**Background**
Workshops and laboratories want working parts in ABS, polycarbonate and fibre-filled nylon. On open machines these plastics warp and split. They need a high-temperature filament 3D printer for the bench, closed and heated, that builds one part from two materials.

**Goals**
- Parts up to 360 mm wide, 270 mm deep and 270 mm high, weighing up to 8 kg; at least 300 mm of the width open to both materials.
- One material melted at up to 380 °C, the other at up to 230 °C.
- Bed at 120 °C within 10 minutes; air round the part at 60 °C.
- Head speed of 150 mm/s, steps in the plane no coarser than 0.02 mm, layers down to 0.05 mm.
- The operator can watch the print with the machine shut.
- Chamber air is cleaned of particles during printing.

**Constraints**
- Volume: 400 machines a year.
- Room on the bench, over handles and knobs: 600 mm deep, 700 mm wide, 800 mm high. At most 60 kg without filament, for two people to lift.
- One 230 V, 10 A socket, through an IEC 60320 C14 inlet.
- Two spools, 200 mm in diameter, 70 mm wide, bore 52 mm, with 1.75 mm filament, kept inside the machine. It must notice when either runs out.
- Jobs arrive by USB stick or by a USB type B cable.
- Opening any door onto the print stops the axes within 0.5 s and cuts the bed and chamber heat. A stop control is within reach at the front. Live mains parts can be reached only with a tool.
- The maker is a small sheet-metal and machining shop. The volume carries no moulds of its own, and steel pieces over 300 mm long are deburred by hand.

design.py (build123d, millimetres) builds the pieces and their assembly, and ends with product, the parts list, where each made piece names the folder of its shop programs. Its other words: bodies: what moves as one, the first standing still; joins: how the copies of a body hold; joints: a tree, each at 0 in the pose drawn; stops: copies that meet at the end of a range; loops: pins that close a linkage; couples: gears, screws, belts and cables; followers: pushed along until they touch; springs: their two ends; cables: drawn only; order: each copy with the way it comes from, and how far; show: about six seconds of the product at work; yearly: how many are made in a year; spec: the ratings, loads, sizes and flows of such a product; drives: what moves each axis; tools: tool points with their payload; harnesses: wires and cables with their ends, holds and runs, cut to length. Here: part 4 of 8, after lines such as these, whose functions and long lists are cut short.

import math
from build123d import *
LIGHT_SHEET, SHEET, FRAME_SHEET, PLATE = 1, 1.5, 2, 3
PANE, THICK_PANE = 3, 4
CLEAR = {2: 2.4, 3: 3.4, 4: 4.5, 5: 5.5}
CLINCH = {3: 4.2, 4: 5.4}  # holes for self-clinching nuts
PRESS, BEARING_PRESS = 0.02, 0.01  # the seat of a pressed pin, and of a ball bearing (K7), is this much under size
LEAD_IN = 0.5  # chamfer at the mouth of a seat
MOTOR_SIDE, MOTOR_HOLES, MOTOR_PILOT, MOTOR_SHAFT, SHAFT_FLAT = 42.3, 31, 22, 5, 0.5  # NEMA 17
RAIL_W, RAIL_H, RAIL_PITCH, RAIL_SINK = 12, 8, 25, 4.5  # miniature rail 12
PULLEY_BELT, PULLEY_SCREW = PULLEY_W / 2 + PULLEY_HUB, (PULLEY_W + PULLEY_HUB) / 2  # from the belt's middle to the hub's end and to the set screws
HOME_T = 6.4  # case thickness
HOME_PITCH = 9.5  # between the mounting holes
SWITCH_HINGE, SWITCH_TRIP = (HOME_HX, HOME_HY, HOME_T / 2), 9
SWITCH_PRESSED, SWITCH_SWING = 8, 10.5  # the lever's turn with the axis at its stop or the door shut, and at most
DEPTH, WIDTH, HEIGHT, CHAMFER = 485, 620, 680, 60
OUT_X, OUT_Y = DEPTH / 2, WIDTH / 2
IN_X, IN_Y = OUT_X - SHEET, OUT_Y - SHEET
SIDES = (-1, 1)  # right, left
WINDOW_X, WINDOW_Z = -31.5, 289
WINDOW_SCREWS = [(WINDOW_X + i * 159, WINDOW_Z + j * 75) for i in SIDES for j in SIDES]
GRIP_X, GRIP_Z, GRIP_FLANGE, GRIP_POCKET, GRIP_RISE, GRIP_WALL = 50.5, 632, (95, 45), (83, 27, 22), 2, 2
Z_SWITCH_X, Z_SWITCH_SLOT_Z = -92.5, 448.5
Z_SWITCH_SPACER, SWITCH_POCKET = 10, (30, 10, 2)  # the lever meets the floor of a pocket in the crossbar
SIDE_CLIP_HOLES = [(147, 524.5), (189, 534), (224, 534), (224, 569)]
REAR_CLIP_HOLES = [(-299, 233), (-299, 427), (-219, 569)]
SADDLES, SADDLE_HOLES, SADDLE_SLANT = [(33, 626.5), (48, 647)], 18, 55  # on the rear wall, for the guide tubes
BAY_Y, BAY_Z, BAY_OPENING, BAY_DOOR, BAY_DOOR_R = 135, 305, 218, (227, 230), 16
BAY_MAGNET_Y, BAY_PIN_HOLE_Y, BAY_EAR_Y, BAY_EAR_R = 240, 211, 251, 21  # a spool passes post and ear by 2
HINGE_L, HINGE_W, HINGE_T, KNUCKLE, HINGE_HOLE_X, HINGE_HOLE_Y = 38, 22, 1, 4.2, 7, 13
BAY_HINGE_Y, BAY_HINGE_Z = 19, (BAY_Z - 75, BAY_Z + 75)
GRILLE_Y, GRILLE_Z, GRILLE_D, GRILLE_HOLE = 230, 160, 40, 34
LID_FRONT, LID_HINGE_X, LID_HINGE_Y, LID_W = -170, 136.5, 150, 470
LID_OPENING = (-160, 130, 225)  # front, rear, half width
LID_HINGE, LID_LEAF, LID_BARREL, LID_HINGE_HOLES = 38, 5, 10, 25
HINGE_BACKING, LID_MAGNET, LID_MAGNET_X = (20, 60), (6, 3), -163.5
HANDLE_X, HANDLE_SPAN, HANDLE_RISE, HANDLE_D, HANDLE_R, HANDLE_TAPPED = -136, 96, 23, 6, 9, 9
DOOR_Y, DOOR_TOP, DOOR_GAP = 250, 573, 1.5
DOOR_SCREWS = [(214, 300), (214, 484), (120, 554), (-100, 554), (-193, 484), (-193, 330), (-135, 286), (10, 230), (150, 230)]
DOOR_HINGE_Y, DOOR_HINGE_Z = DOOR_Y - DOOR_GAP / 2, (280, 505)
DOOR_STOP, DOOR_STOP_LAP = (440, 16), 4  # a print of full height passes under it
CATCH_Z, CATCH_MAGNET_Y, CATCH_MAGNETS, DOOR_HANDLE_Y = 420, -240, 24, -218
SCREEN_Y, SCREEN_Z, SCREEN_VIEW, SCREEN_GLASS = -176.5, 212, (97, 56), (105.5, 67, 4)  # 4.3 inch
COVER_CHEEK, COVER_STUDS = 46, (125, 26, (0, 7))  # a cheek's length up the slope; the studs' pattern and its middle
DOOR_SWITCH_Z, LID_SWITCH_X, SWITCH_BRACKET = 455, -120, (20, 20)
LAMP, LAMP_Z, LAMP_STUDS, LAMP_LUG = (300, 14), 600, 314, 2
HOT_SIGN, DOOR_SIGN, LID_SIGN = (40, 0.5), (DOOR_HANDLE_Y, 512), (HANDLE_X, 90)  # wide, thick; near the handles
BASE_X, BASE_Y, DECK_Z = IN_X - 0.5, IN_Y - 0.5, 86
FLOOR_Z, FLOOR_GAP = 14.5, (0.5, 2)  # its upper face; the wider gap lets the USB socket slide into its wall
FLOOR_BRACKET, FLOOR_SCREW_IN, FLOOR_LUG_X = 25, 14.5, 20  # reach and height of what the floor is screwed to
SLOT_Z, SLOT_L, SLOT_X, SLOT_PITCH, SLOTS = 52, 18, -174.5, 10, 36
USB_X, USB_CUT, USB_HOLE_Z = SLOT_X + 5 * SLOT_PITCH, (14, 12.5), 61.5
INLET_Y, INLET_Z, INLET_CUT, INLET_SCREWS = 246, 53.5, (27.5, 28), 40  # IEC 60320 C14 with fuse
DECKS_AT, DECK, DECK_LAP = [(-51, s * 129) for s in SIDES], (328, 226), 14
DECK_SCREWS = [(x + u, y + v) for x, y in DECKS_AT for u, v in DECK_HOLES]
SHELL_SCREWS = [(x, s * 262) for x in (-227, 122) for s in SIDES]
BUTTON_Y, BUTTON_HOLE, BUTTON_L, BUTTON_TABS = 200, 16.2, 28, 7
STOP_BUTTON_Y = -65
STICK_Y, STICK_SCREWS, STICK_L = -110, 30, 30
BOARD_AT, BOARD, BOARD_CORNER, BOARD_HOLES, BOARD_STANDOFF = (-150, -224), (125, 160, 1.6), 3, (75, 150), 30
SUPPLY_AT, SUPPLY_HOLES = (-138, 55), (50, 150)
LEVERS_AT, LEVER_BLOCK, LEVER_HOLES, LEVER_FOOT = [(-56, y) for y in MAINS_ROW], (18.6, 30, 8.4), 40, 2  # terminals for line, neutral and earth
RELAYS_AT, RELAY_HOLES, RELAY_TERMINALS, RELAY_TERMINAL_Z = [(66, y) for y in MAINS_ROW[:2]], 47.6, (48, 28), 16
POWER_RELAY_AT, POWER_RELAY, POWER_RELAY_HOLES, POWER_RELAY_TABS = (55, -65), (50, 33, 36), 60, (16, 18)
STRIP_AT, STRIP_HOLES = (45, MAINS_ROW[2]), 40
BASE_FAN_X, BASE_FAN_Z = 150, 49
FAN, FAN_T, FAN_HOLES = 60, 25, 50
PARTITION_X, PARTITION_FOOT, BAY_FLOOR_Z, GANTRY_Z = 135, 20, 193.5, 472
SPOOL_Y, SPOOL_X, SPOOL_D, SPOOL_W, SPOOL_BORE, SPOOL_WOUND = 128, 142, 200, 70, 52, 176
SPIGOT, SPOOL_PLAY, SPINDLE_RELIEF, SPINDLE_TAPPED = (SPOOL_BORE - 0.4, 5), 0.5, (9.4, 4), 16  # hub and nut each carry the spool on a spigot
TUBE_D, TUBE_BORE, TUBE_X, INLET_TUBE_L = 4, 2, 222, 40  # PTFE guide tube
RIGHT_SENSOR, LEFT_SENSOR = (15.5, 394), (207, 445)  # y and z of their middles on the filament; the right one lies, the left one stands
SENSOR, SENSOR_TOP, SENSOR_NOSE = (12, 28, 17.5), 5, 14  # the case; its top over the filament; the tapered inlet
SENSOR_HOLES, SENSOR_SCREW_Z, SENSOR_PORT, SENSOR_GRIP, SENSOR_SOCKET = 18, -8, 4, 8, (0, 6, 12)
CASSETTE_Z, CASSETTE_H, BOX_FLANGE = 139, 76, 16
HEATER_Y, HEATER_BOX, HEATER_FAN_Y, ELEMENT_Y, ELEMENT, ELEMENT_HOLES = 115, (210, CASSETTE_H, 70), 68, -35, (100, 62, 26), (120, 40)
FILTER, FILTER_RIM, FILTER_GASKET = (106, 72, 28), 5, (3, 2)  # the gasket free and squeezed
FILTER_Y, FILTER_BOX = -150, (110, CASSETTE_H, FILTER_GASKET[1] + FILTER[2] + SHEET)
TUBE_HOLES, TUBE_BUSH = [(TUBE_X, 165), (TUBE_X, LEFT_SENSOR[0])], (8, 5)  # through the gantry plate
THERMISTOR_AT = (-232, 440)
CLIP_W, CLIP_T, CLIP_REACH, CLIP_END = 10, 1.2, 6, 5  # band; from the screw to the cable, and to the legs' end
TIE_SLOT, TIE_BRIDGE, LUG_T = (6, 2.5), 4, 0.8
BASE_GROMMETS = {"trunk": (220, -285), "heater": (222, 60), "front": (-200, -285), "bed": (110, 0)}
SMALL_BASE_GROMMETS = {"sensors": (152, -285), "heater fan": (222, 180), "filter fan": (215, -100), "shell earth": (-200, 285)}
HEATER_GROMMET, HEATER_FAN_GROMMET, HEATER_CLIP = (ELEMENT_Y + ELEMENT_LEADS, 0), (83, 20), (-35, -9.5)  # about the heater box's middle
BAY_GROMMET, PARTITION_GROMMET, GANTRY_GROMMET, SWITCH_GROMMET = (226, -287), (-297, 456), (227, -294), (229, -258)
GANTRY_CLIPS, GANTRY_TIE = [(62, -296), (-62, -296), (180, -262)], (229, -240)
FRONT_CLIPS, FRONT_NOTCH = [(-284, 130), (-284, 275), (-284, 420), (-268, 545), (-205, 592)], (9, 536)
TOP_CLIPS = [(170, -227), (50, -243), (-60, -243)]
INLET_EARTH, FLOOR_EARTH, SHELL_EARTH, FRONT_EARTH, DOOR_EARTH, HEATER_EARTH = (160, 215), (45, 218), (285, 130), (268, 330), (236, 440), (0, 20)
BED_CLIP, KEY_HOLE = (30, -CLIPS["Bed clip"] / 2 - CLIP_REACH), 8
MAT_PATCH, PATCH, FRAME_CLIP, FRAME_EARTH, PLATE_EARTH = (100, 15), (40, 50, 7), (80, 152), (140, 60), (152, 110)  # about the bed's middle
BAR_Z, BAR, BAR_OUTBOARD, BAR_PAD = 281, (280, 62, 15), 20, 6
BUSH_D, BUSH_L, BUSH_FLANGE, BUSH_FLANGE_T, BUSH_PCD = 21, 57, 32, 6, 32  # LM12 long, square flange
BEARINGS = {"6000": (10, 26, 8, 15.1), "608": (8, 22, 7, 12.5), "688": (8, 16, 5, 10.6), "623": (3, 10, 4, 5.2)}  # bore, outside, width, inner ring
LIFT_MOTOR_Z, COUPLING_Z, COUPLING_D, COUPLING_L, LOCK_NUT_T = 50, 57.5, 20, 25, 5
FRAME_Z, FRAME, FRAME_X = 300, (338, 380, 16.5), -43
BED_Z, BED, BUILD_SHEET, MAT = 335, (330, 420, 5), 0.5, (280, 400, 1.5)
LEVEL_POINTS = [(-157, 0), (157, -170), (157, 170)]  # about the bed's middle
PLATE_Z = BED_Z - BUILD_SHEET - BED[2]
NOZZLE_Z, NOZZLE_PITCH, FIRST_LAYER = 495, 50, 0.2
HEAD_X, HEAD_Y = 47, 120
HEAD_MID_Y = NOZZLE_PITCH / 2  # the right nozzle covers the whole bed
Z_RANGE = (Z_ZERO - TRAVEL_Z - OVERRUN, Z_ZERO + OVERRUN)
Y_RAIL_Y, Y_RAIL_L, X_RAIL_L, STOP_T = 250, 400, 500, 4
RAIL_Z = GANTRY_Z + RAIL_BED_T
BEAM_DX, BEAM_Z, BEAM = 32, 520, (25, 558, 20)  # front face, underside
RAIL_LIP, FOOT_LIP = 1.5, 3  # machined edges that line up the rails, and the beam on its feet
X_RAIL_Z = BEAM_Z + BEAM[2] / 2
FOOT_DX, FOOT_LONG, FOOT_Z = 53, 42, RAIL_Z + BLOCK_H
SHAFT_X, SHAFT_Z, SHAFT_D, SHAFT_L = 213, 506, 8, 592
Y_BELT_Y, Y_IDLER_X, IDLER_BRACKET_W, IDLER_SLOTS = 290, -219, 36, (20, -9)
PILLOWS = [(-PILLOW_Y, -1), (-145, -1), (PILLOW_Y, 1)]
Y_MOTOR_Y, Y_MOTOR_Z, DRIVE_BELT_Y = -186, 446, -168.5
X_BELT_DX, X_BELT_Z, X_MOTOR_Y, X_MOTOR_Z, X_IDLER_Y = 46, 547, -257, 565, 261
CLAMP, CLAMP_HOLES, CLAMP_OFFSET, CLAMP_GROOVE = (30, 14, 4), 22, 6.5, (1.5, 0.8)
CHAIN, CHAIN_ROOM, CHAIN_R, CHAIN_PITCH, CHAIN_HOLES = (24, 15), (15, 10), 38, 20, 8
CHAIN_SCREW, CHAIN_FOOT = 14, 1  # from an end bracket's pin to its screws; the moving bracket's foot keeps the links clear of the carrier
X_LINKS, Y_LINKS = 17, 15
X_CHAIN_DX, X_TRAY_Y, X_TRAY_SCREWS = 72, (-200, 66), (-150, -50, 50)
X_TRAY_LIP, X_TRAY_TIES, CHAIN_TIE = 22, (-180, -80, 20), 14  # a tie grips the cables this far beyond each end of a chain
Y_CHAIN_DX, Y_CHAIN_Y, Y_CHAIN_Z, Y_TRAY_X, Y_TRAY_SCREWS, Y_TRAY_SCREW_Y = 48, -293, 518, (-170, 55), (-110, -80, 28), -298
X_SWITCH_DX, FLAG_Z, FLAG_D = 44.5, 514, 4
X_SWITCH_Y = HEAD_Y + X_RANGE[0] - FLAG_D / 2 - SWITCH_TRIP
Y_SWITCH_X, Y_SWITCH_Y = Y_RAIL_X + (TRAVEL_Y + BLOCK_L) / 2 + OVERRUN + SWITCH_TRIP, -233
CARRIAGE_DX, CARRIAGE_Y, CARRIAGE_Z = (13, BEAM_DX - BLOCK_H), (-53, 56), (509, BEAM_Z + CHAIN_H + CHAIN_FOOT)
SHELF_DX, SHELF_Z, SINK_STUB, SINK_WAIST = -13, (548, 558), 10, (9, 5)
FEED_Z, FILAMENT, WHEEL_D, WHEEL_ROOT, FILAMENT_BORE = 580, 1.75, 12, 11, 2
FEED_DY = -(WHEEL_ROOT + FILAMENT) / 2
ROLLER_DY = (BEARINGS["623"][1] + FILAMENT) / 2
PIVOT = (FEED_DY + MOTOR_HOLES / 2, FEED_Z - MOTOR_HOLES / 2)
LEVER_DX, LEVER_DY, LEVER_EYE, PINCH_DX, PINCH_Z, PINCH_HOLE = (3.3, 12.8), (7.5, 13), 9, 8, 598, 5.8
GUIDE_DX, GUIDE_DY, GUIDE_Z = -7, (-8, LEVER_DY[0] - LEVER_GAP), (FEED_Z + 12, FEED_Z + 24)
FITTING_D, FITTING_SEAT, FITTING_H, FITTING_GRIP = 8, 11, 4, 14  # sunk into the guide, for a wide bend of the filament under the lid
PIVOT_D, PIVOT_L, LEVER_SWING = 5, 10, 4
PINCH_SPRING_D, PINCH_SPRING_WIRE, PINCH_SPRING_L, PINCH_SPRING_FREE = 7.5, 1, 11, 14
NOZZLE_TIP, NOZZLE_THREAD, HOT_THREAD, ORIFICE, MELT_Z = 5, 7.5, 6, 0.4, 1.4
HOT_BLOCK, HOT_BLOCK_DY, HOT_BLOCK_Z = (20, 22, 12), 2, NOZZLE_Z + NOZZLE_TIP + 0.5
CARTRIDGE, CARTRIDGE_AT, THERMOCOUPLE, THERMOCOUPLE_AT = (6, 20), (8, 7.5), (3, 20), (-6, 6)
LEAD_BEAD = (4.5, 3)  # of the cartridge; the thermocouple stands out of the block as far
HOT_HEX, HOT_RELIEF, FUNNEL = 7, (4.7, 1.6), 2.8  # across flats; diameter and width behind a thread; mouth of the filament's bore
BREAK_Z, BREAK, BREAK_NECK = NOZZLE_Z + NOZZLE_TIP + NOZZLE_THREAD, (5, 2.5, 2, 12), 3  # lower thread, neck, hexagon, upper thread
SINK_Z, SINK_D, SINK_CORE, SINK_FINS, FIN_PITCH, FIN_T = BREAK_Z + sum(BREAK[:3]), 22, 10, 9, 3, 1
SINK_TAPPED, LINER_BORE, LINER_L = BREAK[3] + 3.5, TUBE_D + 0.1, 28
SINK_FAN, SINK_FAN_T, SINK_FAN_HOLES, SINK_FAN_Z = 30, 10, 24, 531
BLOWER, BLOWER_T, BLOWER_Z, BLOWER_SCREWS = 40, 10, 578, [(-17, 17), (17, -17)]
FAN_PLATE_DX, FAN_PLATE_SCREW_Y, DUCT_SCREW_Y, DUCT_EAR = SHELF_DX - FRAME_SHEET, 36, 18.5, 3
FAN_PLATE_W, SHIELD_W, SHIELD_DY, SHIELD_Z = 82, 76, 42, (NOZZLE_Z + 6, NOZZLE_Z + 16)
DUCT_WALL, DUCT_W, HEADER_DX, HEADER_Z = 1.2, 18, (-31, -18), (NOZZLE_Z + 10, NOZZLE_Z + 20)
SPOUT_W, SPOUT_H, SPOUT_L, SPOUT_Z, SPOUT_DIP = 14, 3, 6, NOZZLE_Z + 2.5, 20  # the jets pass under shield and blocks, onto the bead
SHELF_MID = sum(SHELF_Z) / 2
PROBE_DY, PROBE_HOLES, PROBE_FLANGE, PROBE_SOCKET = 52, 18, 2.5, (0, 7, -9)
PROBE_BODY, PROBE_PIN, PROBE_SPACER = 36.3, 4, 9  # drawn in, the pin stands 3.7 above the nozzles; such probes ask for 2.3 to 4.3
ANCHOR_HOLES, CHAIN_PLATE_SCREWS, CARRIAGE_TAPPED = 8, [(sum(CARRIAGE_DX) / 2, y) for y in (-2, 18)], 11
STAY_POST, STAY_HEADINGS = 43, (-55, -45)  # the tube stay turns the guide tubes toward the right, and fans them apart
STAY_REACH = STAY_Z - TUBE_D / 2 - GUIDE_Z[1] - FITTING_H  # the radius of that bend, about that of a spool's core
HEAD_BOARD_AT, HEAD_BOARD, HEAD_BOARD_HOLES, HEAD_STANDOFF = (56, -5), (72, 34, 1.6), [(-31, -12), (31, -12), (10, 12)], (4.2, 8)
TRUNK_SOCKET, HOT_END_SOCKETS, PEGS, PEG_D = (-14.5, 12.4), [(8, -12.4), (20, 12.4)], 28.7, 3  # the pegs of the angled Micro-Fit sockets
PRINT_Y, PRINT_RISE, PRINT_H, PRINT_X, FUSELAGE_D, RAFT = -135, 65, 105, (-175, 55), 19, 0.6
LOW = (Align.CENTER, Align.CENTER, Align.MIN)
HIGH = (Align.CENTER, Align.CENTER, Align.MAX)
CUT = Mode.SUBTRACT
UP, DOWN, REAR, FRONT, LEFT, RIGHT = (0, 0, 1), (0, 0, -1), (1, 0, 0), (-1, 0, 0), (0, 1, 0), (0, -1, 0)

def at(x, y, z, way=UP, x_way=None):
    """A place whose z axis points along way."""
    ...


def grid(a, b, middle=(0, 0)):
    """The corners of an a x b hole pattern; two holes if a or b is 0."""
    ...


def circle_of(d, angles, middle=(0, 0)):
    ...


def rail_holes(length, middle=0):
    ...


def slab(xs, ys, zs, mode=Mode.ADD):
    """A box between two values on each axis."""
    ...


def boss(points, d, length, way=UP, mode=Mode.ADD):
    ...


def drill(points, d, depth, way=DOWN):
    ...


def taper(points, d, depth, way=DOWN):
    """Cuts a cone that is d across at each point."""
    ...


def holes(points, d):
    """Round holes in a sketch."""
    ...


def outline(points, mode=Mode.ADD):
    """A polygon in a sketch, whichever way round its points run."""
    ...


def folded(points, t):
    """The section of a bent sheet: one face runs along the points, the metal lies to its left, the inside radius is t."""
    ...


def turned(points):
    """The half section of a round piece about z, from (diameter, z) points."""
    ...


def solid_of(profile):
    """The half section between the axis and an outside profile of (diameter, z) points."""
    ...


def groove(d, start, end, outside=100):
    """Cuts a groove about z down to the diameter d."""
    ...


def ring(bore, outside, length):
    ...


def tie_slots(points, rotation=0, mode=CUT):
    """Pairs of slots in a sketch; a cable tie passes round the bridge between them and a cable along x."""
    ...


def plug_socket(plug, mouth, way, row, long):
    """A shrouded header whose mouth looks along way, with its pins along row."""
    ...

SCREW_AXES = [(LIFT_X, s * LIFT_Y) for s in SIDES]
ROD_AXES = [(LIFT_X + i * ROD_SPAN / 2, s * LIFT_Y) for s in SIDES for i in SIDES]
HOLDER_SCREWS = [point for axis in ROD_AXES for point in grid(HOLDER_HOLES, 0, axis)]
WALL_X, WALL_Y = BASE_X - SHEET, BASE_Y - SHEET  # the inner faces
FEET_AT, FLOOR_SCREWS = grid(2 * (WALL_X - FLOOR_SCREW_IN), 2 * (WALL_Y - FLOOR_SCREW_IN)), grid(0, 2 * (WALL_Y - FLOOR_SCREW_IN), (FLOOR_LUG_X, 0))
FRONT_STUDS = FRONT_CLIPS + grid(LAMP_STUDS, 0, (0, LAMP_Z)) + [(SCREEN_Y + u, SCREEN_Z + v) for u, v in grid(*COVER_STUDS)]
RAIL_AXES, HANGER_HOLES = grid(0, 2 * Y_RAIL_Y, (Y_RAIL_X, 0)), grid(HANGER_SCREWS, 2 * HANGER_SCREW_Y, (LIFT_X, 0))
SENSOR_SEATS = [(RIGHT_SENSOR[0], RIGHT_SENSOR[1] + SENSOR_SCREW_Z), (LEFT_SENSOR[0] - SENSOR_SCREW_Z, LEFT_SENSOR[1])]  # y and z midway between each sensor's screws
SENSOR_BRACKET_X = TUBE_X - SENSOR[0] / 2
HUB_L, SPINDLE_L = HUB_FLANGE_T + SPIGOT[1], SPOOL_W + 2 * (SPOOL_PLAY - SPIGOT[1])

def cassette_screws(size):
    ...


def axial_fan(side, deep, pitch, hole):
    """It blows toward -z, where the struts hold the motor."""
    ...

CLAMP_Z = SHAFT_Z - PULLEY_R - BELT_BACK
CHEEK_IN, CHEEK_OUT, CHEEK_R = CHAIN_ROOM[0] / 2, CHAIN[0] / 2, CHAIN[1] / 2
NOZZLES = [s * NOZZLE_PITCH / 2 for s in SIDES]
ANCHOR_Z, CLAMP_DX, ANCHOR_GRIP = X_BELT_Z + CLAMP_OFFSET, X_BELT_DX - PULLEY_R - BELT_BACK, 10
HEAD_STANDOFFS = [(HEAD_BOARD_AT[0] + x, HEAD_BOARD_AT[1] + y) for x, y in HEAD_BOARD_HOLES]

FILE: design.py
def make_x_chain_carrier():
    """The chain's end hangs under it, and the head board stands on it."""
    (x, y), (long, wide, _) = HEAD_BOARD_AT, HEAD_BOARD
    front, back, right, tie = CARRIAGE_DX[0] - 2, x + long / 2 + 1, y - wide / 2 - 1, CHAIN_PITCH + CHAIN_TIE
    with BuildPart() as carrier:
        with BuildSketch() as blank:
            outline([(front, -7), (CARRIAGE_DX[1], -7), (CARRIAGE_DX[1], right), (back, right), (back, tie + 7), (X_CHAIN_DX - CHAIN[0] / 2, tie + 7), (front, 24)])
            fillet(blank.vertices(), 3)
            holes(CHAIN_PLATE_SCREWS, CLEAR[3])
            holes(grid(CHAIN_HOLES, 0, (X_CHAIN_DX, CHAIN_SCREW)), 3)
            holes(HEAD_STANDOFFS, HEAD_STANDOFF[0])
            tie_slots([(X_CHAIN_DX, tie)], 90)
        extrude(amount=FRAME_SHEET)
    return carrier.part


def along_stay(k, reach):
    return circle_of(2 * reach, [STAY_HEADINGS[k]], (0, NOZZLES[k]))[0]


def make_tube_stay():
    """The guide tubes are tied under it, so that they flex in their long bows and not at the fittings."""
    ties = [along_stay(k, STAY_REACH) for k in range(2)]
    (x, right), (rear, middle), (post, left) = (map(round, point) for point in (*ties, CHAIN_PLATE_SCREWS[1]))
    with BuildPart() as stay:
        with BuildSketch() as blank:
            outline([(post - 5, left + 5), (post - 5, right - 9), (x + 9, right - 9), (rear + 12, middle), (post + 5, left + 5)])
            fillet(blank.vertices(), 4)
            holes(CHAIN_PLATE_SCREWS, CLEAR[3])
            for point, heading in zip(ties, STAY_HEADINGS):
                tie_slots([point], heading)
        extrude(amount=FRAME_SHEET)
    return stay.part


def make_head_board():
    with BuildPart() as board:
        with BuildSketch():
            RectangleRounded(*HEAD_BOARD[:2], BOARD_CORNER)
            holes(HEAD_BOARD_HOLES, 3.2)
            holes(grid(PEGS, 0, TRUNK_SOCKET) + HOT_END_SOCKETS, PEG_D)
        extrude(amount=HEAD_BOARD[2])
    return board.part


WHEEL_Z, WHEEL_HUB, WHEEL_SCREW = (-11, 4), -3.5, 7.5
WHEEL = [(WHEEL_ROOT - 1, WHEEL_Z[1]), (WHEEL_ROOT, WHEEL_Z[1] - 0.5), (WHEEL_ROOT, WHEEL_HUB), (WHEEL_D, WHEEL_HUB - 0.5), (WHEEL_D, WHEEL_Z[0])]


def make_feed_wheel():
    """The filament runs on z = 0, on a straight knurl; the hub lies below."""
    with BuildPart() as wheel:
        revolve(solid_of(WHEEL), Axis.Z)
        Hole(MOTOR_SHAFT / 2)
        drill([(0, 0, -WHEEL_SCREW)], 3, WHEEL_D, REAR)
    return wheel.part


def make_feed_lever():
    """The origin lies on its pivot, in the filament's plane; its heel meets the shelf when it is pulled open."""
    roller = (ROLLER_DY - PIVOT[0], FEED_Z - PIVOT[1])
    near, far, heel, tip = LEVER_DY[0] - PIVOT[0], LEVER_DY[1] - PIVOT[0], SHELF_Z[1] + 0.55 - PIVOT[1], CARRIAGE_Z[1] + 12 - PIVOT[1]
    with BuildPart() as lever:
        with BuildSketch(Plane.XY.offset(LEVER_DX[0])) as profile:
            outline([(0, -2), (6, heel), (8, heel), (8, -2), (far, 8), (far, tip), (near, tip), (near, 0)])
            with Locations((0, 0), roller):
                Circle(LEVER_EYE / 2)
            fillet([profile.vertices().sort_by_distance(corner)[0] for corner in ((3, -4), (far, 8), (near, 4), (near, roller[1] - 4), (near, roller[1] + 4))], 3)
            fillet(profile.vertices().group_by(Axis.Y)[-1], 2)
            Circle(PIVOT_D / 2 + 0.05, mode=CUT)
        extrude(amount=LEVER_DX[1] - LEVER_DX[0])
        boss([(*roller, BEARINGS["623"][2] / 2)], 5, LEVER_DX[0])
        drill([(*roller, 0)], 3, LEVER_DX[1], UP)
        drill([(near, PINCH_Z - PIVOT[1], PINCH_DX)], PINCH_HOLE, far - near, REAR)
    return lever.part


def make_pinch_spring():
    return ring(PINCH_SPRING_D - 2 * PINCH_SPRING_WIRE, PINCH_SPRING_D, PINCH_SPRING_L)


def make_tube_fitting():
    """A cartridge that is pressed in as far as its collar, on z = 0."""
    end = LEAD_IN - FITTING_SEAT
    with BuildPart() as fitting:
        revolve(solid_of([(FITTING_D - 1, end), (FITTING_D + 2 * PRESS, end + 1), (FITTING_D + 2 * PRESS, 0), (10, 0), (10, 1.5), (6, 1.5), (6, FITTING_H - 1), (9, FITTING_H - 1), (9, FITTING_H)]), Axis.Z)
        with Locations((0, 0, FITTING_H)):
            CounterBoreHole(3 / 2, TUBE_D / 2, FITTING_GRIP)
    return fitting.part

SINK_SHOULDER, SINK_GUIDE, SINK_TIP = SHELF_Z[0] - SINK_Z, SHELF_Z[1] - SINK_Z, FEED_Z - 7 - SINK_Z
SINK_STEM = [(3.6, SINK_TIP), (6, SINK_TIP - 3), (6, SINK_GUIDE + 1), (SINK_STUB - 0.03, SINK_GUIDE - 1), (SINK_STUB - 0.03, SINK_SHOULDER), (SINK_D - 1, SINK_SHOULDER), (SINK_D, SINK_SHOULDER - 0.5)]
SINK_GROOVES = [(k * FIN_PITCH + FIN_T, (k + 1) * FIN_PITCH) for k in range(SINK_FINS)]
WAIST_WALLS = [SHELF_MID - SINK_Z + s * SINK_WAIST[1] / 2 for s in SIDES]  # the set screw marks only the waist, so the stub still slides to match the nozzles' heights
HOT_CORNERS = 8.2  # the hexagons' chamfers run out here


def hot_stud(end, shoulder):
    """The profile of a thread M6 x 1, from its end to the corners of the hexagon behind it."""
    way = math.copysign(1, shoulder - end)
    return [(HOT_RELIEF[0], end), (HOT_THREAD, end + way * (HOT_THREAD - HOT_RELIEF[0]) / 2), (HOT_THREAD, shoulder), (HOT_HEX - 0.2, shoulder), (HOT_CORNERS, shoulder + way * 0.4)]


def hexagon_bar(across, length):
    """Trims a turned piece to the bar that it is made of."""
    with BuildSketch() as section:
        RegularPolygon(across / 2, 6, major_radius=False)
    extrude(section.sketch, length, mode=Mode.INTERSECT)


BREAK_STUDS = hot_stud(sum(BREAK), sum(BREAK[:3])), hot_stud(0, sum(BREAK[:2]))
NOZZLE_STUD, NOZZLE_CONE = hot_stud(NOZZLE_TIP + NOZZLE_THREAD, NOZZLE_TIP), [(1, 0), (4, 2), (HOT_HEX - 0.2, 2), (HOT_CORNERS, 2.4)]


def make_heat_sink():
    """Its stub is clamped in the shelf and guides the filament up to the feed wheel; a PTFE liner stands on the heat break."""
    liner_top = BREAK[3] + LINER_L
    with BuildPart() as sink:
        revolve(solid_of([*SINK_STEM, (SINK_D, 0)]), Axis.Z)
        for walls in SINK_GROOVES:
            groove(SINK_CORE, *walls)
        groove(SINK_WAIST[0], *WAIST_WALLS)
        Hole(FILAMENT_BORE / 2)
        taper([(0, 0, SINK_TIP)], FUNNEL, FUNNEL / 2)
        drill([(0, 0, 0)], HOT_THREAD, SINK_TAPPED, UP)
        drill([(0, 0, 0)], LINER_BORE, liner_top, UP)
        taper([(0, 0, liner_top)], LINER_BORE, 0.3 * LINER_BORE, UP)
    return sink.part


def make_heat_break():
    """Its hexagon is tightened against the sink; the thin neck keeps the heat in the block."""
    upper, lower = BREAK_STUDS
    with BuildPart() as tube:
        revolve(solid_of(upper + lower[::-1]), Axis.Z)
        hexagon_bar(HOT_HEX, sum(BREAK))
        groove(BREAK_NECK, BREAK[0], sum(BREAK[:2]))
        groove(HOT_RELIEF[0], sum(BREAK[:3]), sum(BREAK[:3]) + HOT_RELIEF[1])
        Hole(FILAMENT_BORE / 2)
        taper([(0, 0, sum(BREAK))], FUNNEL, FUNNEL / 2)
    return tube.part


def make_heater_block():
    long, wide, high = HOT_BLOCK
    with BuildPart() as block:
        with Locations((0, HOT_BLOCK_DY)):
            Box(long, wide, high, align=LOW)
        drill([(0, 0, high)], HOT_THREAD, high)
        for (d, _), (y, z) in ((CARTRIDGE, CARTRIDGE_AT), (THERMOCOUPLE, THERMOCOUPLE_AT)):
            drill([(-long / 2, y, z)], d, long, REAR)
            drill([(0, y, z)], 3, z)
    return block.part


def make_cartridge_heater():
    with BuildPart() as cartridge:
        revolve(solid_of([(CARTRIDGE[0], 0), CARTRIDGE, (LEAD_BEAD[0], CARTRIDGE[1]), (LEAD_BEAD[0], CARTRIDGE[1] + LEAD_BEAD[1])]), Axis.Z)
    return cartridge.part


def make_nozzle():
    """Its tip lies on z = 0; thread M6 x 1."""
    long = NOZZLE_TIP + NOZZLE_THREAD
    with BuildPart() as nozzle:
        revolve(solid_of(NOZZLE_STUD + NOZZLE_CONE[::-1]), Axis.Z)
        hexagon_bar(HOT_HEX, long)
        groove(HOT_RELIEF[0], NOZZLE_TIP, NOZZLE_TIP + HOT_RELIEF[1])
        drill([(0, 0, long)], FILAMENT_BORE, long - MELT_Z)
        taper([(0, 0, MELT_Z)], FILAMENT_BORE, 0.3 * FILAMENT_BORE)
        Hole(ORIFICE / 2)
    return nozzle.part


def make_filament():
    """The stretch from the guide tube's end to the orifice."""
    with BuildPart() as filament:
        Cylinder(FILAMENT / 2, GUIDE_Z[1] + FITTING_H - FITTING_GRIP - NOZZLE_Z - MELT_Z, align=LOW)
    return filament.part


def make_fan_plate():
    """The origin lies between the sink fans. Its skirt shields the duct from the heater blocks, and its wing the probe."""
    row, (foot, wing) = SHELF_MID - SINK_FAN_Z, (z - SINK_FAN_Z for z in SHIELD_Z)
    outside, reach = SHIELD_DY + FRAME_SHEET, HOT_BLOCK[0] / 2 - FAN_PLATE_DX
    with BuildPart() as plate:
        with BuildSketch():
            with Locations((0, -17)):
                RectangleRounded(FAN_PLATE_W, row + 23, 2, align=(Align.CENTER, Align.MIN))
                RectangleRounded(BLOWER + 4, BLOWER_Z - SINK_FAN_Z + BLOWER / 2 + 19, 3, align=(Align.CENTER, Align.MIN))
            with Locations((0, foot)):
                RectangleRounded(SHIELD_W, -foot, 2, align=(Align.CENTER, Align.MIN))
            with Locations(*[(y, 0) for y in NOZZLES]):
                Circle(13, mode=CUT)
                holes(grid(SINK_FAN_HOLES, SINK_FAN_HOLES), 3)
                holes([(0, row)], CLEAR[3])  # for the key that sets the nozzle's height
            holes([(s * y, row) for s in SIDES for y in (FAN_PLATE_SCREW_Y, DUCT_SCREW_Y)], CLEAR[3])
            holes([(y, BLOWER_Z - SINK_FAN_Z + z) for y, z in BLOWER_SCREWS], 2)
        extrude(amount=FRAME_SHEET)
        extrude(Plane.XZ.offset(-foot) * folded([(0, 0), (outside, 0), (outside, reach)], FRAME_SHEET), wing - foot, dir=LEFT)
    return plate.part


def make_sink_fan():
    return axial_fan(SINK_FAN, SINK_FAN_T, SINK_FAN_HOLES, 3.2)


def make_blower():
    """Its back lies on z = 0; it draws from -z and blows toward -y."""
    with BuildPart() as blower:
        with BuildSketch():
            RectangleRounded(BLOWER, BLOWER, 2)
            holes(BLOWER_SCREWS, CLEAR[2])
        extrude(amount=-BLOWER_T)
        drill([(0, 0, -1)], 36, BLOWER_T - 2)
        drill([(0, 0, -1)], 27, BLOWER_T)
        slab((-13.5, 13.5), (-BLOWER, 0), (-1, 1 - BLOWER_T), CUT)
        Cylinder(9, BLOWER_T - 2, align=HIGH)
        with PolarLocations(13.5, 16):
            Box(5, 0.6, BLOWER_T - 2, align=HIGH)
    return blower.part


def spout_point(dx, above):
    """A point of a spout's section, so far above its sloping underside."""
    return dx, SPOUT_Z + above + (HEADER_DX[1] - dx) * math.tan(math.radians(SPOUT_DIP))


def make_part_duct():
    """It leads the blower's air down between the sink fans, along a header before the shield, and out of a spout at each nozzle. The origin lies between the nozzles' tips."""
    (front, back), (low, high), top, wall = HEADER_DX, HEADER_Z, BLOWER_Z - BLOWER / 2, DUCT_WALL
    shell = [(front, high), spout_point(front, 0), spout_point(back, 0), (back, high)]
    passage = [(front + wall, high - wall), spout_point(front + wall, wall), spout_point(back, wall), spout_point(back, wall + SPOUT_H), spout_point(back - SPOUT_L, wall + SPOUT_H), (back - SPOUT_L, high - wall)]
    tips = Pos(0, 0, -NOZZLE_Z)
    with BuildPart() as duct:
        with Locations(tips):
            slab((FAN_PLATE_DX - DUCT_EAR, FAN_PLATE_DX), (-DUCT_SCREW_Y - 4, DUCT_SCREW_Y + 4), (SHELF_MID - 4.5, SHELF_MID + 4.5))
            drill([(FAN_PLATE_DX, s * DUCT_SCREW_Y, SHELF_MID) for s in SIDES], CLEAR[3], DUCT_EAR, FRONT)
        for t, spout, mode in ((0, shell, Mode.ADD), (wall, passage, CUT)):
            half, reach = [(15 - t, top), (15 - t, top - 4 + t / 2), (DUCT_W / 2 - t, top - 11 + t / 2), (DUCT_W / 2 - t, low + t)], (NOZZLE_PITCH + SPOUT_W) / 2 - t
            with BuildSketch(tips * Plane.YZ.offset(FAN_PLATE_DX - t).location):
                outline(half + [(-y, z) for y, z in half[::-1]])
            extrude(amount=2 * t - BLOWER_T, mode=mode)
            with Locations(tips):
                slab((front + t, back - t), (-reach, reach), (low + t, high - t), mode)
            with BuildSketch(*[tips * Plane.XZ.offset(y).location for y in NOZZLES]):
                outline(spout)
            extrude(amount=SPOUT_W / 2 - t, both=True, mode=mode)
    return duct.part


def make_probe():
    """A touch probe with its pin drawn in; its flange lies under z = 0."""
    with BuildPart() as probe:
        with BuildSketch():
            SlotOverall(PROBE_HOLES + 7.5, 11.5)
            holes(grid(PROBE_HOLES, 0), 3.2)
        extrude(amount=-PROBE_FLANGE)
        revolve(turned([(0, 0), (11, 0), (11, -26), (6, -PROBE_BODY), (2, -PROBE_BODY), (2, -PROBE_BODY - PROBE_PIN), (0, -PROBE_BODY - PROBE_PIN)]), Axis.Z)
        plug_socket("PicoBlade 5", PROBE_SOCKET, LEFT, REAR, 5)
    return probe.part


# ======== Standard fasteners

SCREW_HEADS = {  # across, high, key
    "ISO4762": {2: (3.8, 2, 1.5), 3: (5.5, 3, 2.5), 4: (7, 4, 3), 5: (8.5, 5, 4)},
    "ISO7380": {3: (5.7, 1.65, 2), 4: (7.6, 2.2, 2.5), 5: (9.5, 2.75, 3)},
    "ISO10642": {3: (6.72, 1.86, 2), 4: (8.96, 2.48, 2.5)},
    "ISO4026": {3: (3, 2.4, 1.5), 4: (4, 2.8, 2), 6: (6, 5.2, 3)},
    "ISO4017": {3: (6.4, 2, 5.5)},
}
NUTS = {2: (4, 1.6), 3: (5.5, 2.4), 4: (7, 3.2), 16: (19, 3)}  # across flats, high
NYLON_RINGS, CLINCH_HEADS = {3: (5.2, 4.4, 4), 4: (6.6, 5.6, 5)}, {3: (6.3, 1.5), 4: (7.9, 2)}


def make_screw(standard, d, length):
    across, high, key = SCREW_HEADS[standard][d]
    tip = [(0, -length), (0.77 * d, -length), (d, 0.12 * d - length)]
    head = {
        "ISO4762": [(d, 0), (across, 0), (across, 0.9 * high), (0.9 * across, high), (0, high)],
        "ISO7380": [(d, 0), (across, 0), (across, 0.15 * high), (0.88 * across, 0.5 * high), (0.68 * across, 0.8 * high), (0.44 * across, high), (0, high)],
        "ISO10642": [(d, -high), (across, 0), (0, 0)],
        "ISO4026": [(d, 0), (0, 0)],
        "ISO4017": [(d, 0), (across, 0), (across, 0.85 * high), (0.83 * across, high), (0, high)],
    }[standard]
    with BuildPart() as screw:
        revolve(turned(tip + head), Axis.Z)
        with BuildSketch(Plane.XY.offset(head[-1][1])):
            RegularPolygon(key / 2, 6, major_radius=False)
        if standard == "ISO4017":
            extrude(amount=-high - length, mode=Mode.INTERSECT)
        else:
            extrude(amount=-0.6 * high, mode=CUT)
    return screw.part


def make_nut(d):
    with BuildPart() as nut:
        with BuildSketch():
            RegularPolygon(NUTS[d][0] / 2, 6, major_radius=False)
            Circle(d / 2, mode=CUT)
        extrude(amount=NUTS[d][1])
    return nut.part


def make_stop_nut(d):
    """ISO 10511, with its nylon ring."""
    plain, (wide, narrow, high) = make_nut(d), NYLON_RINGS[d]
    with BuildPart() as nut:
        add(plain)
        revolve(turned([(d, NUTS[d][1]), (wide, NUTS[d][1]), (narrow, high), (d, high)]), Axis.Z)
    return nut.part


def make_clinch_nut(d):
    wide, high = CLINCH_HEADS[d]
    with BuildPart() as nut:
        revolve(turned([(d, -0.9), (CLINCH[d], -0.9), (CLINCH[d], 0), (wide, 0), (wide, high), (d, high)]), Axis.Z)
    return nut.part


def make_pin(d, length):
    with BuildPart() as pin:
        Cylinder(d / 2, length, align=LOW)
        chamfer(pin.edges().filter_by(GeomType.CIRCLE), 0.2)
    return pin.part


# ======== Where the copies stand; of a pair, the right one comes first


def on_side(s, x, y, z):
    """A place on the right (-1) or left (1) side that looks outward, with its y axis up."""
    return at(x, s * y, z, (0, s, 0), (-s, 0, 0))


def upright(points, z, way=UP):
    return [at(x, y, z, way) for x, y in points]


def facing(way, x, points):
    """Places at (y, z) points that look toward the front or rear."""
    return [at(x, y, z, way) for y, z in points]


def inboard(axes, z):
    """Places on the lift's axes with +y toward the bed."""
    return [at(x, y, z, UP, (-y, 0, 0)) for x, y in axes]


def each(places, *local):
    return [place * spot for place in places for spot in local]


def pulley_screws(pulleys, bore):
    return each(pulleys, at(bore / 2 - SHAFT_FLAT + 4, 0, -PULLEY_SCREW, REAR), at(0, bore / 2 + 4, -PULLEY_SCREW, LEFT))


def motor_screws(motors):
    return each(motors, *upright(grid(MOTOR_HOLES, MOTOR_HOLES), PLATE))


def hinge_holes(side, z, way=UP):
    return upright(grid(0, 2 * HINGE_HOLE_Y, (side * HINGE_HOLE_X, 0)), z, way)


def lid_hinge_holes(side, z, way=UP):
    return each(lid_hinges, *upright(grid(0, LID_HINGE_HOLES, (side * LID_HINGE_HOLES / 2, 0)), z, way))


def rail_screws(rails, length):
    return each(rails, *[at(x, 0, RAIL_H - RAIL_SINK) for x in rail_holes(length)[1:-1]])


def rail_stops(rails, length):
    return each(rails, *[at(s * (length - RAIL_PITCH) / 2, 0, RAIL_H, UP, (-s, 0, 0)) for s in SIDES])


BOARD_Z = FLOOR_Z + BOARD_STANDOFF
inlet = [at(BASE_X, INLET_Y, INLET_Z, REAR)]
stick_socket = [at(SHEET - BASE_X, STICK_Y, SLOT_Z, FRONT, RIGHT)]
base_fan = [at(BASE_FAN_X, BASE_Y - SHEET, BASE_FAN_Z, RIGHT)]
relay_holes = [point for relay in RELAYS_AT for point in grid(RELAY_HOLES, 0, relay)]
heater, air_filter = [at(PARTITION_X, HEATER_Y, CASSETTE_Z, REAR)], [at(PARTITION_X, FILTER_Y, CASSETTE_Z, REAR)]
screen = [at(-IN_X, SCREEN_Y, SCREEN_Z, REAR)]
spool_axes = grid(2 * SPOOL_Y, 0, (0, BAY_Z))
sensors = [at(TUBE_X, *RIGHT_SENSOR), at(TUBE_X, *LEFT_SENSOR, RIGHT)]
sensor_brackets = [at(SENSOR_BRACKET_X, *point) for point in SENSOR_SEATS]
saddles = [at(IN_X, *middle, FRONT, (0, *circle_of(2, [SADDLE_SLANT])[0])) for middle in SADDLES]
interlocks = [at(SWITCH_TRIP - IN_X, 2 * SHEET - DOOR_Y, DOOR_SWITCH_Z, LEFT, DOWN), at(LID_SWITCH_X, 2 * SHEET - LID_OPENING[2], HEIGHT - SWITCH_TRIP, LEFT, FRONT)]
lamp = [at(-IN_X, 0, LAMP_Z, REAR)]
bed = Pos(FRAME_X, 0, 0)
bay_side, heater_back = PARTITION_X + SHEET, heater[0] * Pos(0, 0, HEATER_BOX[2])
trunk_clips = facing(FRONT, IN_X, REAR_CLIP_HOLES[:2]) + [at(x, -IN_Y, z, LEFT, way) for (x, z), way in zip(SIDE_CLIP_HOLES[2::-1], ((-1, 0, -1), UP, UP))]
bed_clips, cable_clips = [at(*BED_CLIP, DECK_Z, UP, LEFT), bed * at(*FRAME_CLIP, FRAME_Z - FRAME_SHEET, DOWN, LEFT)], [heater_back * at(*HEATER_CLIP, 0, UP, LEFT)]
gantry_clips = [at(*point, GANTRY_Z - PLATE, DOWN, RIGHT) for point in GANTRY_CLIPS]
wall_clips = [at(SIDE_CLIP_HOLES[3][0], -IN_Y, SIDE_CLIP_HOLES[3][1], LEFT), at(IN_X, *REAR_CLIP_HOLES[2], FRONT, UP)]
top_clips = [at(*point, HEIGHT - SHEET, DOWN, LEFT) for point in TOP_CLIPS]
front_clips = [*facing(REAR, -IN_X, FRONT_CLIPS[:-1]), at(-IN_X, *FRONT_CLIPS[-1], REAR, UP)]
GROMMETS = {**{name: at(*point, DECK_Z) for name, point in BASE_GROMMETS.items()}, "heater box": heater_back * Pos(HEATER_GROMMET), "bay": at(*BAY_GROMMET, BAY_FLOOR_Z)}
SMALL_GROMMETS = {
    **{name: at(*point, DECK_Z) for name, point in SMALL_BASE_GROMMETS.items()}, "fan box": heater_back * Pos(HEATER_FAN_GROMMET),
    "riser": at(*SMALL_BASE_GROMMETS["sensors"], BAY_FLOOR_Z), "partition": at(bay_side, *PARTITION_GROMMET, REAR),
}
EARTHED = {  # the piece, the stud's place on the sheet's face, and the sheet's thickness
    "inlet": ("Base", at(*INLET_EARTH, DECK_Z - SHEET, DOWN), SHEET), "floor": ("Base floor", at(*FLOOR_EARTH, FLOOR_Z), SHEET),
    "shell": ("Front panel", at(-IN_X, *SHELL_EARTH, REAR), SHEET), "front": ("Front panel", at(-IN_X, *FRONT_EARTH, REAR), SHEET),
    "door": ("Door leaf", at(-IN_X, *DOOR_EARTH, REAR), SHEET), "heater": ("Heater box", heater_back * Pos(HEATER_EARTH), SHEET),
    "bed": ("Bed frame", bed * at(*FRAME_EARTH, FRAME_Z - FRAME_SHEET, DOWN), FRAME_SHEET),
}
plate_earth = [bed * at(*PLATE_EARTH, PLATE_Z, DOWN)]
bay_hinges = [at(OUT_X, s * BAY_HINGE_Y, z, REAR, (0, s, 0)) for s in SIDES for z in BAY_HINGE_Z]
door_hinges = [at(-OUT_X, DOOR_HINGE_Y, z, FRONT, RIGHT) for z in DOOR_HINGE_Z]
lid_hinges = upright(grid(0, 2 * LID_HINGE_Y, (LID_HINGE_X, 0)), HEIGHT + THICK_PANE)
CLINCHED = {  # M3 nuts, where a screw in thin sheet is undone in service or takes a hand's force
    "Base": upright(DECK_SCREWS, DECK_Z - SHEET, DOWN) + facing(FRONT, BASE_X - SHEET, grid(INLET_SCREWS, 0, (INLET_Y, INLET_Z))),
    **{side: [at(x, s * IN_Y, z, (0, -s, 0)) for x, z in WINDOW_SCREWS] for s, side in zip(SIDES, ("Right side", "Left side"))},
    **{piece: each(hinges, *hinge_holes(leaf, -SHEET, DOWN)) for piece, hinges, leaf in (("Back panel", bay_hinges, -1), ("Front panel", door_hinges, -1), ("Door leaf", door_hinges, 1))},
    "Partition": each(heater, *upright(cassette_screws(HEATER_BOX), SHEET)) + each(air_filter, *upright(cassette_screws(FILTER_BOX), SHEET)),
}
DECK_BONDS = [point for point in DECK_SCREWS if point[0] == DECKS_AT[0][0]]  # toothed washers cut through the paint and earth the covers
lid_handle, door_handle = [at(HANDLE_X, 0, HEIGHT + THICK_PANE)], [at(-OUT_X, DOOR_HANDLE_Y, CATCH_Z, FRONT)]
lift_motors, crossbars, bushes = inboard(SCREW_AXES, LIFT_MOTOR_Z), inboard(SCREW_AXES, BAR_Z), inboard(ROD_AXES, BAR_Z + BAR_PAD)
couplings = each(inboard(SCREW_AXES, COUPLING_Z), Rot(0, 0, 90))
holders = inboard(ROD_AXES, DECK_Z) + inboard(ROD_AXES, GANTRY_Z)
collars = inboard(ROD_AXES, BAR_Z + BAR_PAD + BUSH_FLANGE_T + Z_RANGE[1])
level_points = [(FRAME_X + x, y) for x, y in LEVEL_POINTS]
beam, head = Pos(HEAD_X, 0, 0), Pos(HEAD_X, HEAD_Y, 0)
y_rails, x_rail = upright(RAIL_AXES, RAIL_Z), [beam * at(BEAM_DX, HEAD_MID_Y, X_RAIL_Z, FRONT)]
y_blocks = upright(grid(0, 2 * Y_RAIL_Y, (HEAD_X + FOOT_DX, 0)), RAIL_Z)
stops = rail_stops(y_rails, Y_RAIL_L) + rail_stops(x_rail, X_RAIL_L)
shaft_bearings = [at(SHAFT_X, y, SHAFT_Z, (0, -s, 0)) for y, s in PILLOWS]
shaft_pulleys = [at(SHAFT_X, y, SHAFT_Z, way, UP) for y, way in ((-Y_BELT_Y, RIGHT), (DRIVE_BELT_Y, LEFT), (Y_BELT_Y, LEFT))]
y_motor, x_motor = [at(SHAFT_X, Y_MOTOR_Y, Y_MOTOR_Z, LEFT, DOWN)], [beam * at(X_BELT_DX, X_MOTOR_Y, X_MOTOR_Z, DOWN, RIGHT)]
motor_pulleys = each(y_motor, Pos(0, 0, DRIVE_BELT_Y - Y_MOTOR_Y)) + each(x_motor, Pos(0, 0, X_MOTOR_Z - X_BELT_Z))
idlers = [at(Y_IDLER_X, s * Y_BELT_Y, SHAFT_Z, (0, -s, 0)) for s in SIDES] + [beam * at(X_BELT_DX, X_IDLER_Y, X_BELT_Z)]
clamps = [beam * at(FOOT_DX, s * (Y_BELT_Y - CLAMP_OFFSET), CLAMP_Z, UP, (s, 0, 0)) for s in SIDES] + [head * at(CLAMP_DX, 0, ANCHOR_Z, REAR, RIGHT)]
z_switch = [at(Z_SWITCH_X, Z_SWITCH_SPACER - IN_Y, BAR_Z - SWITCH_POCKET[2] + Z_RANGE[1] + SWITCH_TRIP, LEFT)]
y_switch = [at(Y_SWITCH_X, Y_SWITCH_Y, RAIL_Z + RAIL_LIP + HOME_T, DOWN, RIGHT)]
x_switch = [beam * at(X_SWITCH_DX, X_SWITCH_Y, BEAM_Z - SHEET, DOWN, FRONT)]
switch_holes = grid(HOME_PITCH, 0)
CHAINS = {  # the fixed pin's place, with x toward the bend and y up; the links; x of the moving pin
    "y": (at(FRAME_X + Y_CHAIN_DX, Y_CHAIN_Y, Y_CHAIN_Z + CHEEK_R, LEFT, FRONT), Y_LINKS, FRAME_X - HEAD_X),
    "x": (beam * at(X_CHAIN_DX, HEAD_MID_Y, BEAM_Z + CHEEK_R, FRONT, RIGHT), X_LINKS, HEAD_MID_Y - HEAD_Y),
}
chain_ends = [(place, place * Location((end, 2 * CHAIN_R), 180)) for place, _, end in CHAINS.values()]
paths = [head * Pos(0, y, 0) for y in NOZZLES]
hot_blocks = [path * at(0, 0, HOT_BLOCK_Z, UP, (s, 0, 0)) for s, path in zip(SIDES, paths)]
feed_motors, feed_wheels = (each(paths, at(x, FEED_DY, FEED_Z, FRONT, RIGHT)) for x in (CARRIAGE_DX[1], 0))
rollers = each(paths, at(BEARINGS["623"][2] / 2, ROLLER_DY, FEED_Z, FRONT))
pivots = each(paths, at(CARRIAGE_DX[0], *PIVOT, FRONT))
pinch_springs = each(paths, at(PINCH_DX, LEVER_DY[1], PINCH_Z, LEFT))
sink_fans = each(paths, at(FAN_PLATE_DX, 0, SINK_FAN_Z, FRONT))
blower = [head * at(FAN_PLATE_DX, 0, BLOWER_Z, REAR)]
sample = [at(PRINT_X[0], PRINT_Y, BED_Z)]
WASHER_T = 0.5
SUPPLY_PARTS = ("Power supply", "Power supply cover")
STRIP_PARTS = ("Terminal strip", "Terminal strip tubes", "Terminal strip screws")
SWITCH_PARTS = ("Home switch", "Home switch terminals", "Home switch lever")
INTERLOCK_PARTS = ("Door switch", "Door switch terminals", "Door switch lever")

PLACES = {
    "Base": [at(0, 0, 0)],
    "Base floor": [at(0, 0, FLOOR_Z)],
    "Foot plate": [Location((i * WALL_X, j * WALL_Y, FLOOR_Z), (0, 0, 90 * k)) for k, (i, j) in enumerate([(-1, -1), (1, -1), (1, 1), (-1, 1)])],
    "Floor lug": inboard(grid(0, 2 * WALL_Y, (FLOOR_LUG_X, 0)), FLOOR_Z),
    "Floor clinch nut": upright(FEET_AT + FLOOR_SCREWS, FLOOR_Z + FRAME_SHEET),
    "Rubber foot": upright(FEET_AT, 0),
    "Clinch nut": upright(HOLDER_SCREWS + SHELL_SCREWS, DECK_Z - SHEET, DOWN) + upright(relay_holes, FLOOR_Z - SHEET, DOWN),
    "Deck": upright(DECKS_AT, DECK_Z),
    "Grommet": list(GROMMETS.values()),
    "Small grommet": list(SMALL_GROMMETS.values()),
    "Earth stud": [place * Pos(0, 0, -t) for _, place, t in EARTHED.values()],
    "Earth nut": [place for _, place, _ in EARTHED.values()],
    "Lug nut": [place * Pos(0, 0, NUTS[4][1] + LUG_T) for _, place, _ in EARTHED.values()],
    "Mains inlet": inlet,
    **dict.fromkeys(SUPPLY_PARTS, [at(*SUPPLY_AT, FLOOR_Z, UP, RIGHT)]),
    "Solid state relay": upright(RELAYS_AT, FLOOR_Z),
    "Power relay": upright([POWER_RELAY_AT], FLOOR_Z),
    "Lever terminal": upright(LEVERS_AT, FLOOR_Z),
    **dict.fromkeys(STRIP_PARTS, [at(*STRIP_AT, FLOOR_Z, UP, LEFT)]),
    "Board standoff": upright(grid(*BOARD_HOLES, BOARD_AT), FLOOR_Z),
    "Controller": upright([BOARD_AT], BOARD_Z),
    "USB socket": [on_side(-1, USB_X, BASE_Y, BOARD_Z + BOARD[2] + 5.5)],
    "Stick socket": stick_socket,
    "Start button": [at(-BASE_X, BUTTON_Y, SLOT_Z, FRONT)],
    "Stop button": [at(-BASE_X, STOP_BUTTON_Y, SLOT_Z, FRONT)],
    "Button nut": facing(REAR, SHEET - BASE_X, [(BUTTON_Y, SLOT_Z), (STOP_BUTTON_Y, SLOT_Z)]),
    "Fan": base_fan + each(air_filter, at(0, 0, FILTER_BOX[2] + FAN_T, DOWN)),
    "Chamber fan": each(heater, at(HEATER_FAN_Y, 0, FAN_T, DOWN)),
    "Fan nut": each(base_fan + each(heater, Pos(HEATER_FAN_Y, 0)), *upright(grid(FAN_HOLES, FAN_HOLES), FAN_T)),

    "Right side": [at(0, -IN_Y, 0, RIGHT)],
    "Left side": [at(0, OUT_Y, 0, RIGHT)],
    "Back panel": [at(0, 0, 0)],
    "Front panel": [at(0, 0, 0)],
    "Sill": [at(-IN_X, 0, DECK_Z)],
    "Partition": [at(PARTITION_X, 0, 0)],
    "Bay floor": [at(PARTITION_X + SHEET, 0, BAY_FLOOR_Z)],
    "Gantry plate": [at(0, 0, GANTRY_Z)],
    "Right sensor bracket": sensor_brackets[:1],
    "Left sensor bracket": sensor_brackets[1:],
    "Door switch bracket": interlocks[:1],
    "Lid switch bracket": interlocks[1:],
    "Door stop": [at(-IN_X, 0, DOOR_TOP - DOOR_STOP_LAP + DOOR_STOP[1] / 2, REAR)],
    "Catch plate": [at(-IN_X, CATCH_MAGNET_Y, CATCH_Z, REAR)],

    "Catch magnet": facing(REAR, -IN_X, grid(0, CATCH_MAGNETS, (CATCH_MAGNET_Y, CATCH_Z))),
    "Side pane": [on_side(s, WINDOW_X, OUT_Y, WINDOW_Z) for s in SIDES],
    "Grip": [on_side(s, GRIP_X, OUT_Y, GRIP_Z) for s in SIDES],
    "Grille": facing(REAR, OUT_X, grid(2 * GRILLE_Y, 0, (0, GRILLE_Z))),
    "Spool door": [at(OUT_X + HINGE_T, s * BAY_Y, BAY_Z, REAR, (0, s, 0)) for s in SIDES],
    **dict.fromkeys(["Spool door magnet", "Spool door pad"], facing(REAR, OUT_X + HINGE_T, grid(2 * BAY_MAGNET_Y, 0, (0, BAY_Z)))),
    "Spool door nut": each(bay_hinges, *hinge_holes(1, 0, DOWN)),
    "Hinge fixed leaf": bay_hinges + door_hinges,
    "Hinge moving leaf": bay_hinges + door_hinges,
    "Door leaf": [at(-OUT_X, 0, 0, REAR)],
    "Door pane": [at(-IN_X, 0, 0, REAR)],
    "Door pane nut": facing(REAR, THICK_PANE - IN_X, DOOR_SCREWS),
    "Lid": [at(LID_HINGE_X, 0, HEIGHT)],
    "Handle": lid_handle + door_handle,
    "Hot sign": [at(-OUT_X, *DOOR_SIGN, FRONT, RIGHT), at(*LID_SIGN, HEIGHT + THICK_PANE, UP, RIGHT)],
    "Hinge packer": each(lid_hinges, Pos(LID_HINGE_HOLES / 2, 0, -THICK_PANE)),
    "Lid hinge fixed leaf": lid_hinges,
    "Lid hinge moving leaf": lid_hinges,
    "Hinge backing": each(lid_hinges, Pos(-LID_HINGE_HOLES / 2, 0, -THICK_PANE)),
    "Lid hinge nut": lid_hinge_holes(-1, -THICK_PANE - SHEET, DOWN),
    "Lid magnet": upright(grid(0, 2 * LID_HINGE_Y, (LID_MAGNET_X, 0)), HEIGHT + THICK_PANE - LID_MAGNET[1]),
    "Top clinch nut": lid_hinge_holes(1, -THICK_PANE - SHEET, DOWN),
    **dict.fromkeys(INTERLOCK_PARTS[:2], interlocks),
    "Door switch lever": each(interlocks, Pos(SWITCH_HINGE) * Rot(0, 0, -SWITCH_PRESSED) * Pos(SWITCH_HINGE).inverse()),
    "Lamp": lamp,
    "Chamber thermistor": facing(REAR, PARTITION_X + SHEET, [THERMISTOR_AT]),
    "Thermistor nut": facing(FRONT, PARTITION_X, [THERMISTOR_AT]),
    "Gantry grommet": upright([GANTRY_GROMMET], GANTRY_Z),
    "Switch grommet": upright([SWITCH_GROMMET], GANTRY_Z),
    "Trunk clip": trunk_clips,
    "Bed clip": bed_clips,
    "Cable clip": cable_clips,
    "Loom clip": gantry_clips[2:] + front_clips[:3],
    "Lead clip": gantry_clips[:2] + wall_clips + top_clips + front_clips[3:],
    "Clinch stud": facing(REAR, -OUT_X, FRONT_STUDS) + upright(TOP_CLIPS, HEIGHT, DOWN),
    "Stud nut": each(lamp, *upright(grid(LAMP_STUDS, 0), LAMP_LUG)) + each(top_clips + front_clips, Pos(0, 0, 2 * CLIP_T)) + each(screen, *upright(grid(*COVER_STUDS), LIGHT_SHEET)),

    "Spool hub": facing(REAR, bay_side, spool_axes),
    "Spindle": facing(REAR, bay_side + HUB_L, spool_axes),
    "Spool": facing(REAR, SPOOL_X, spool_axes),
    "Spool nut": facing(REAR, SPOOL_X + SPOOL_W + SPOOL_PLAY, spool_axes),
    "Run-out sensor": sensors,
    "Inlet tube": each(sensors, at(0, SENSOR_GRIP - SENSOR_NOSE - SENSOR[1] / 2, 0, RIGHT)),
    "Tube grommet": upright(TUBE_HOLES, GANTRY_Z),
    "Tube saddle": saddles,
    "Heater plate": heater,
    "Heater box": heater,
    "Chamber element": each(heater, Pos(ELEMENT_Y, 0)),
    "Element nut": each(heater, *upright(grid(*ELEMENT_HOLES, (ELEMENT_Y, 0)), 3)),
    "Filter plate": air_filter,
    "Filter box": air_filter,
    "Filter": each(air_filter, Pos(0, 0, FILTER_GASKET[1])),
    "Filter gasket": air_filter,
    "Touch screen": screen,
    "Screen cover": screen,
    "Screen ledge": screen,

    "Lift motor": lift_motors,
    "Lift motor shaft": each(lift_motors, Rot(0, 0, 90)),
    "Lift motor bracket": lift_motors,
    "Coupling": couplings,
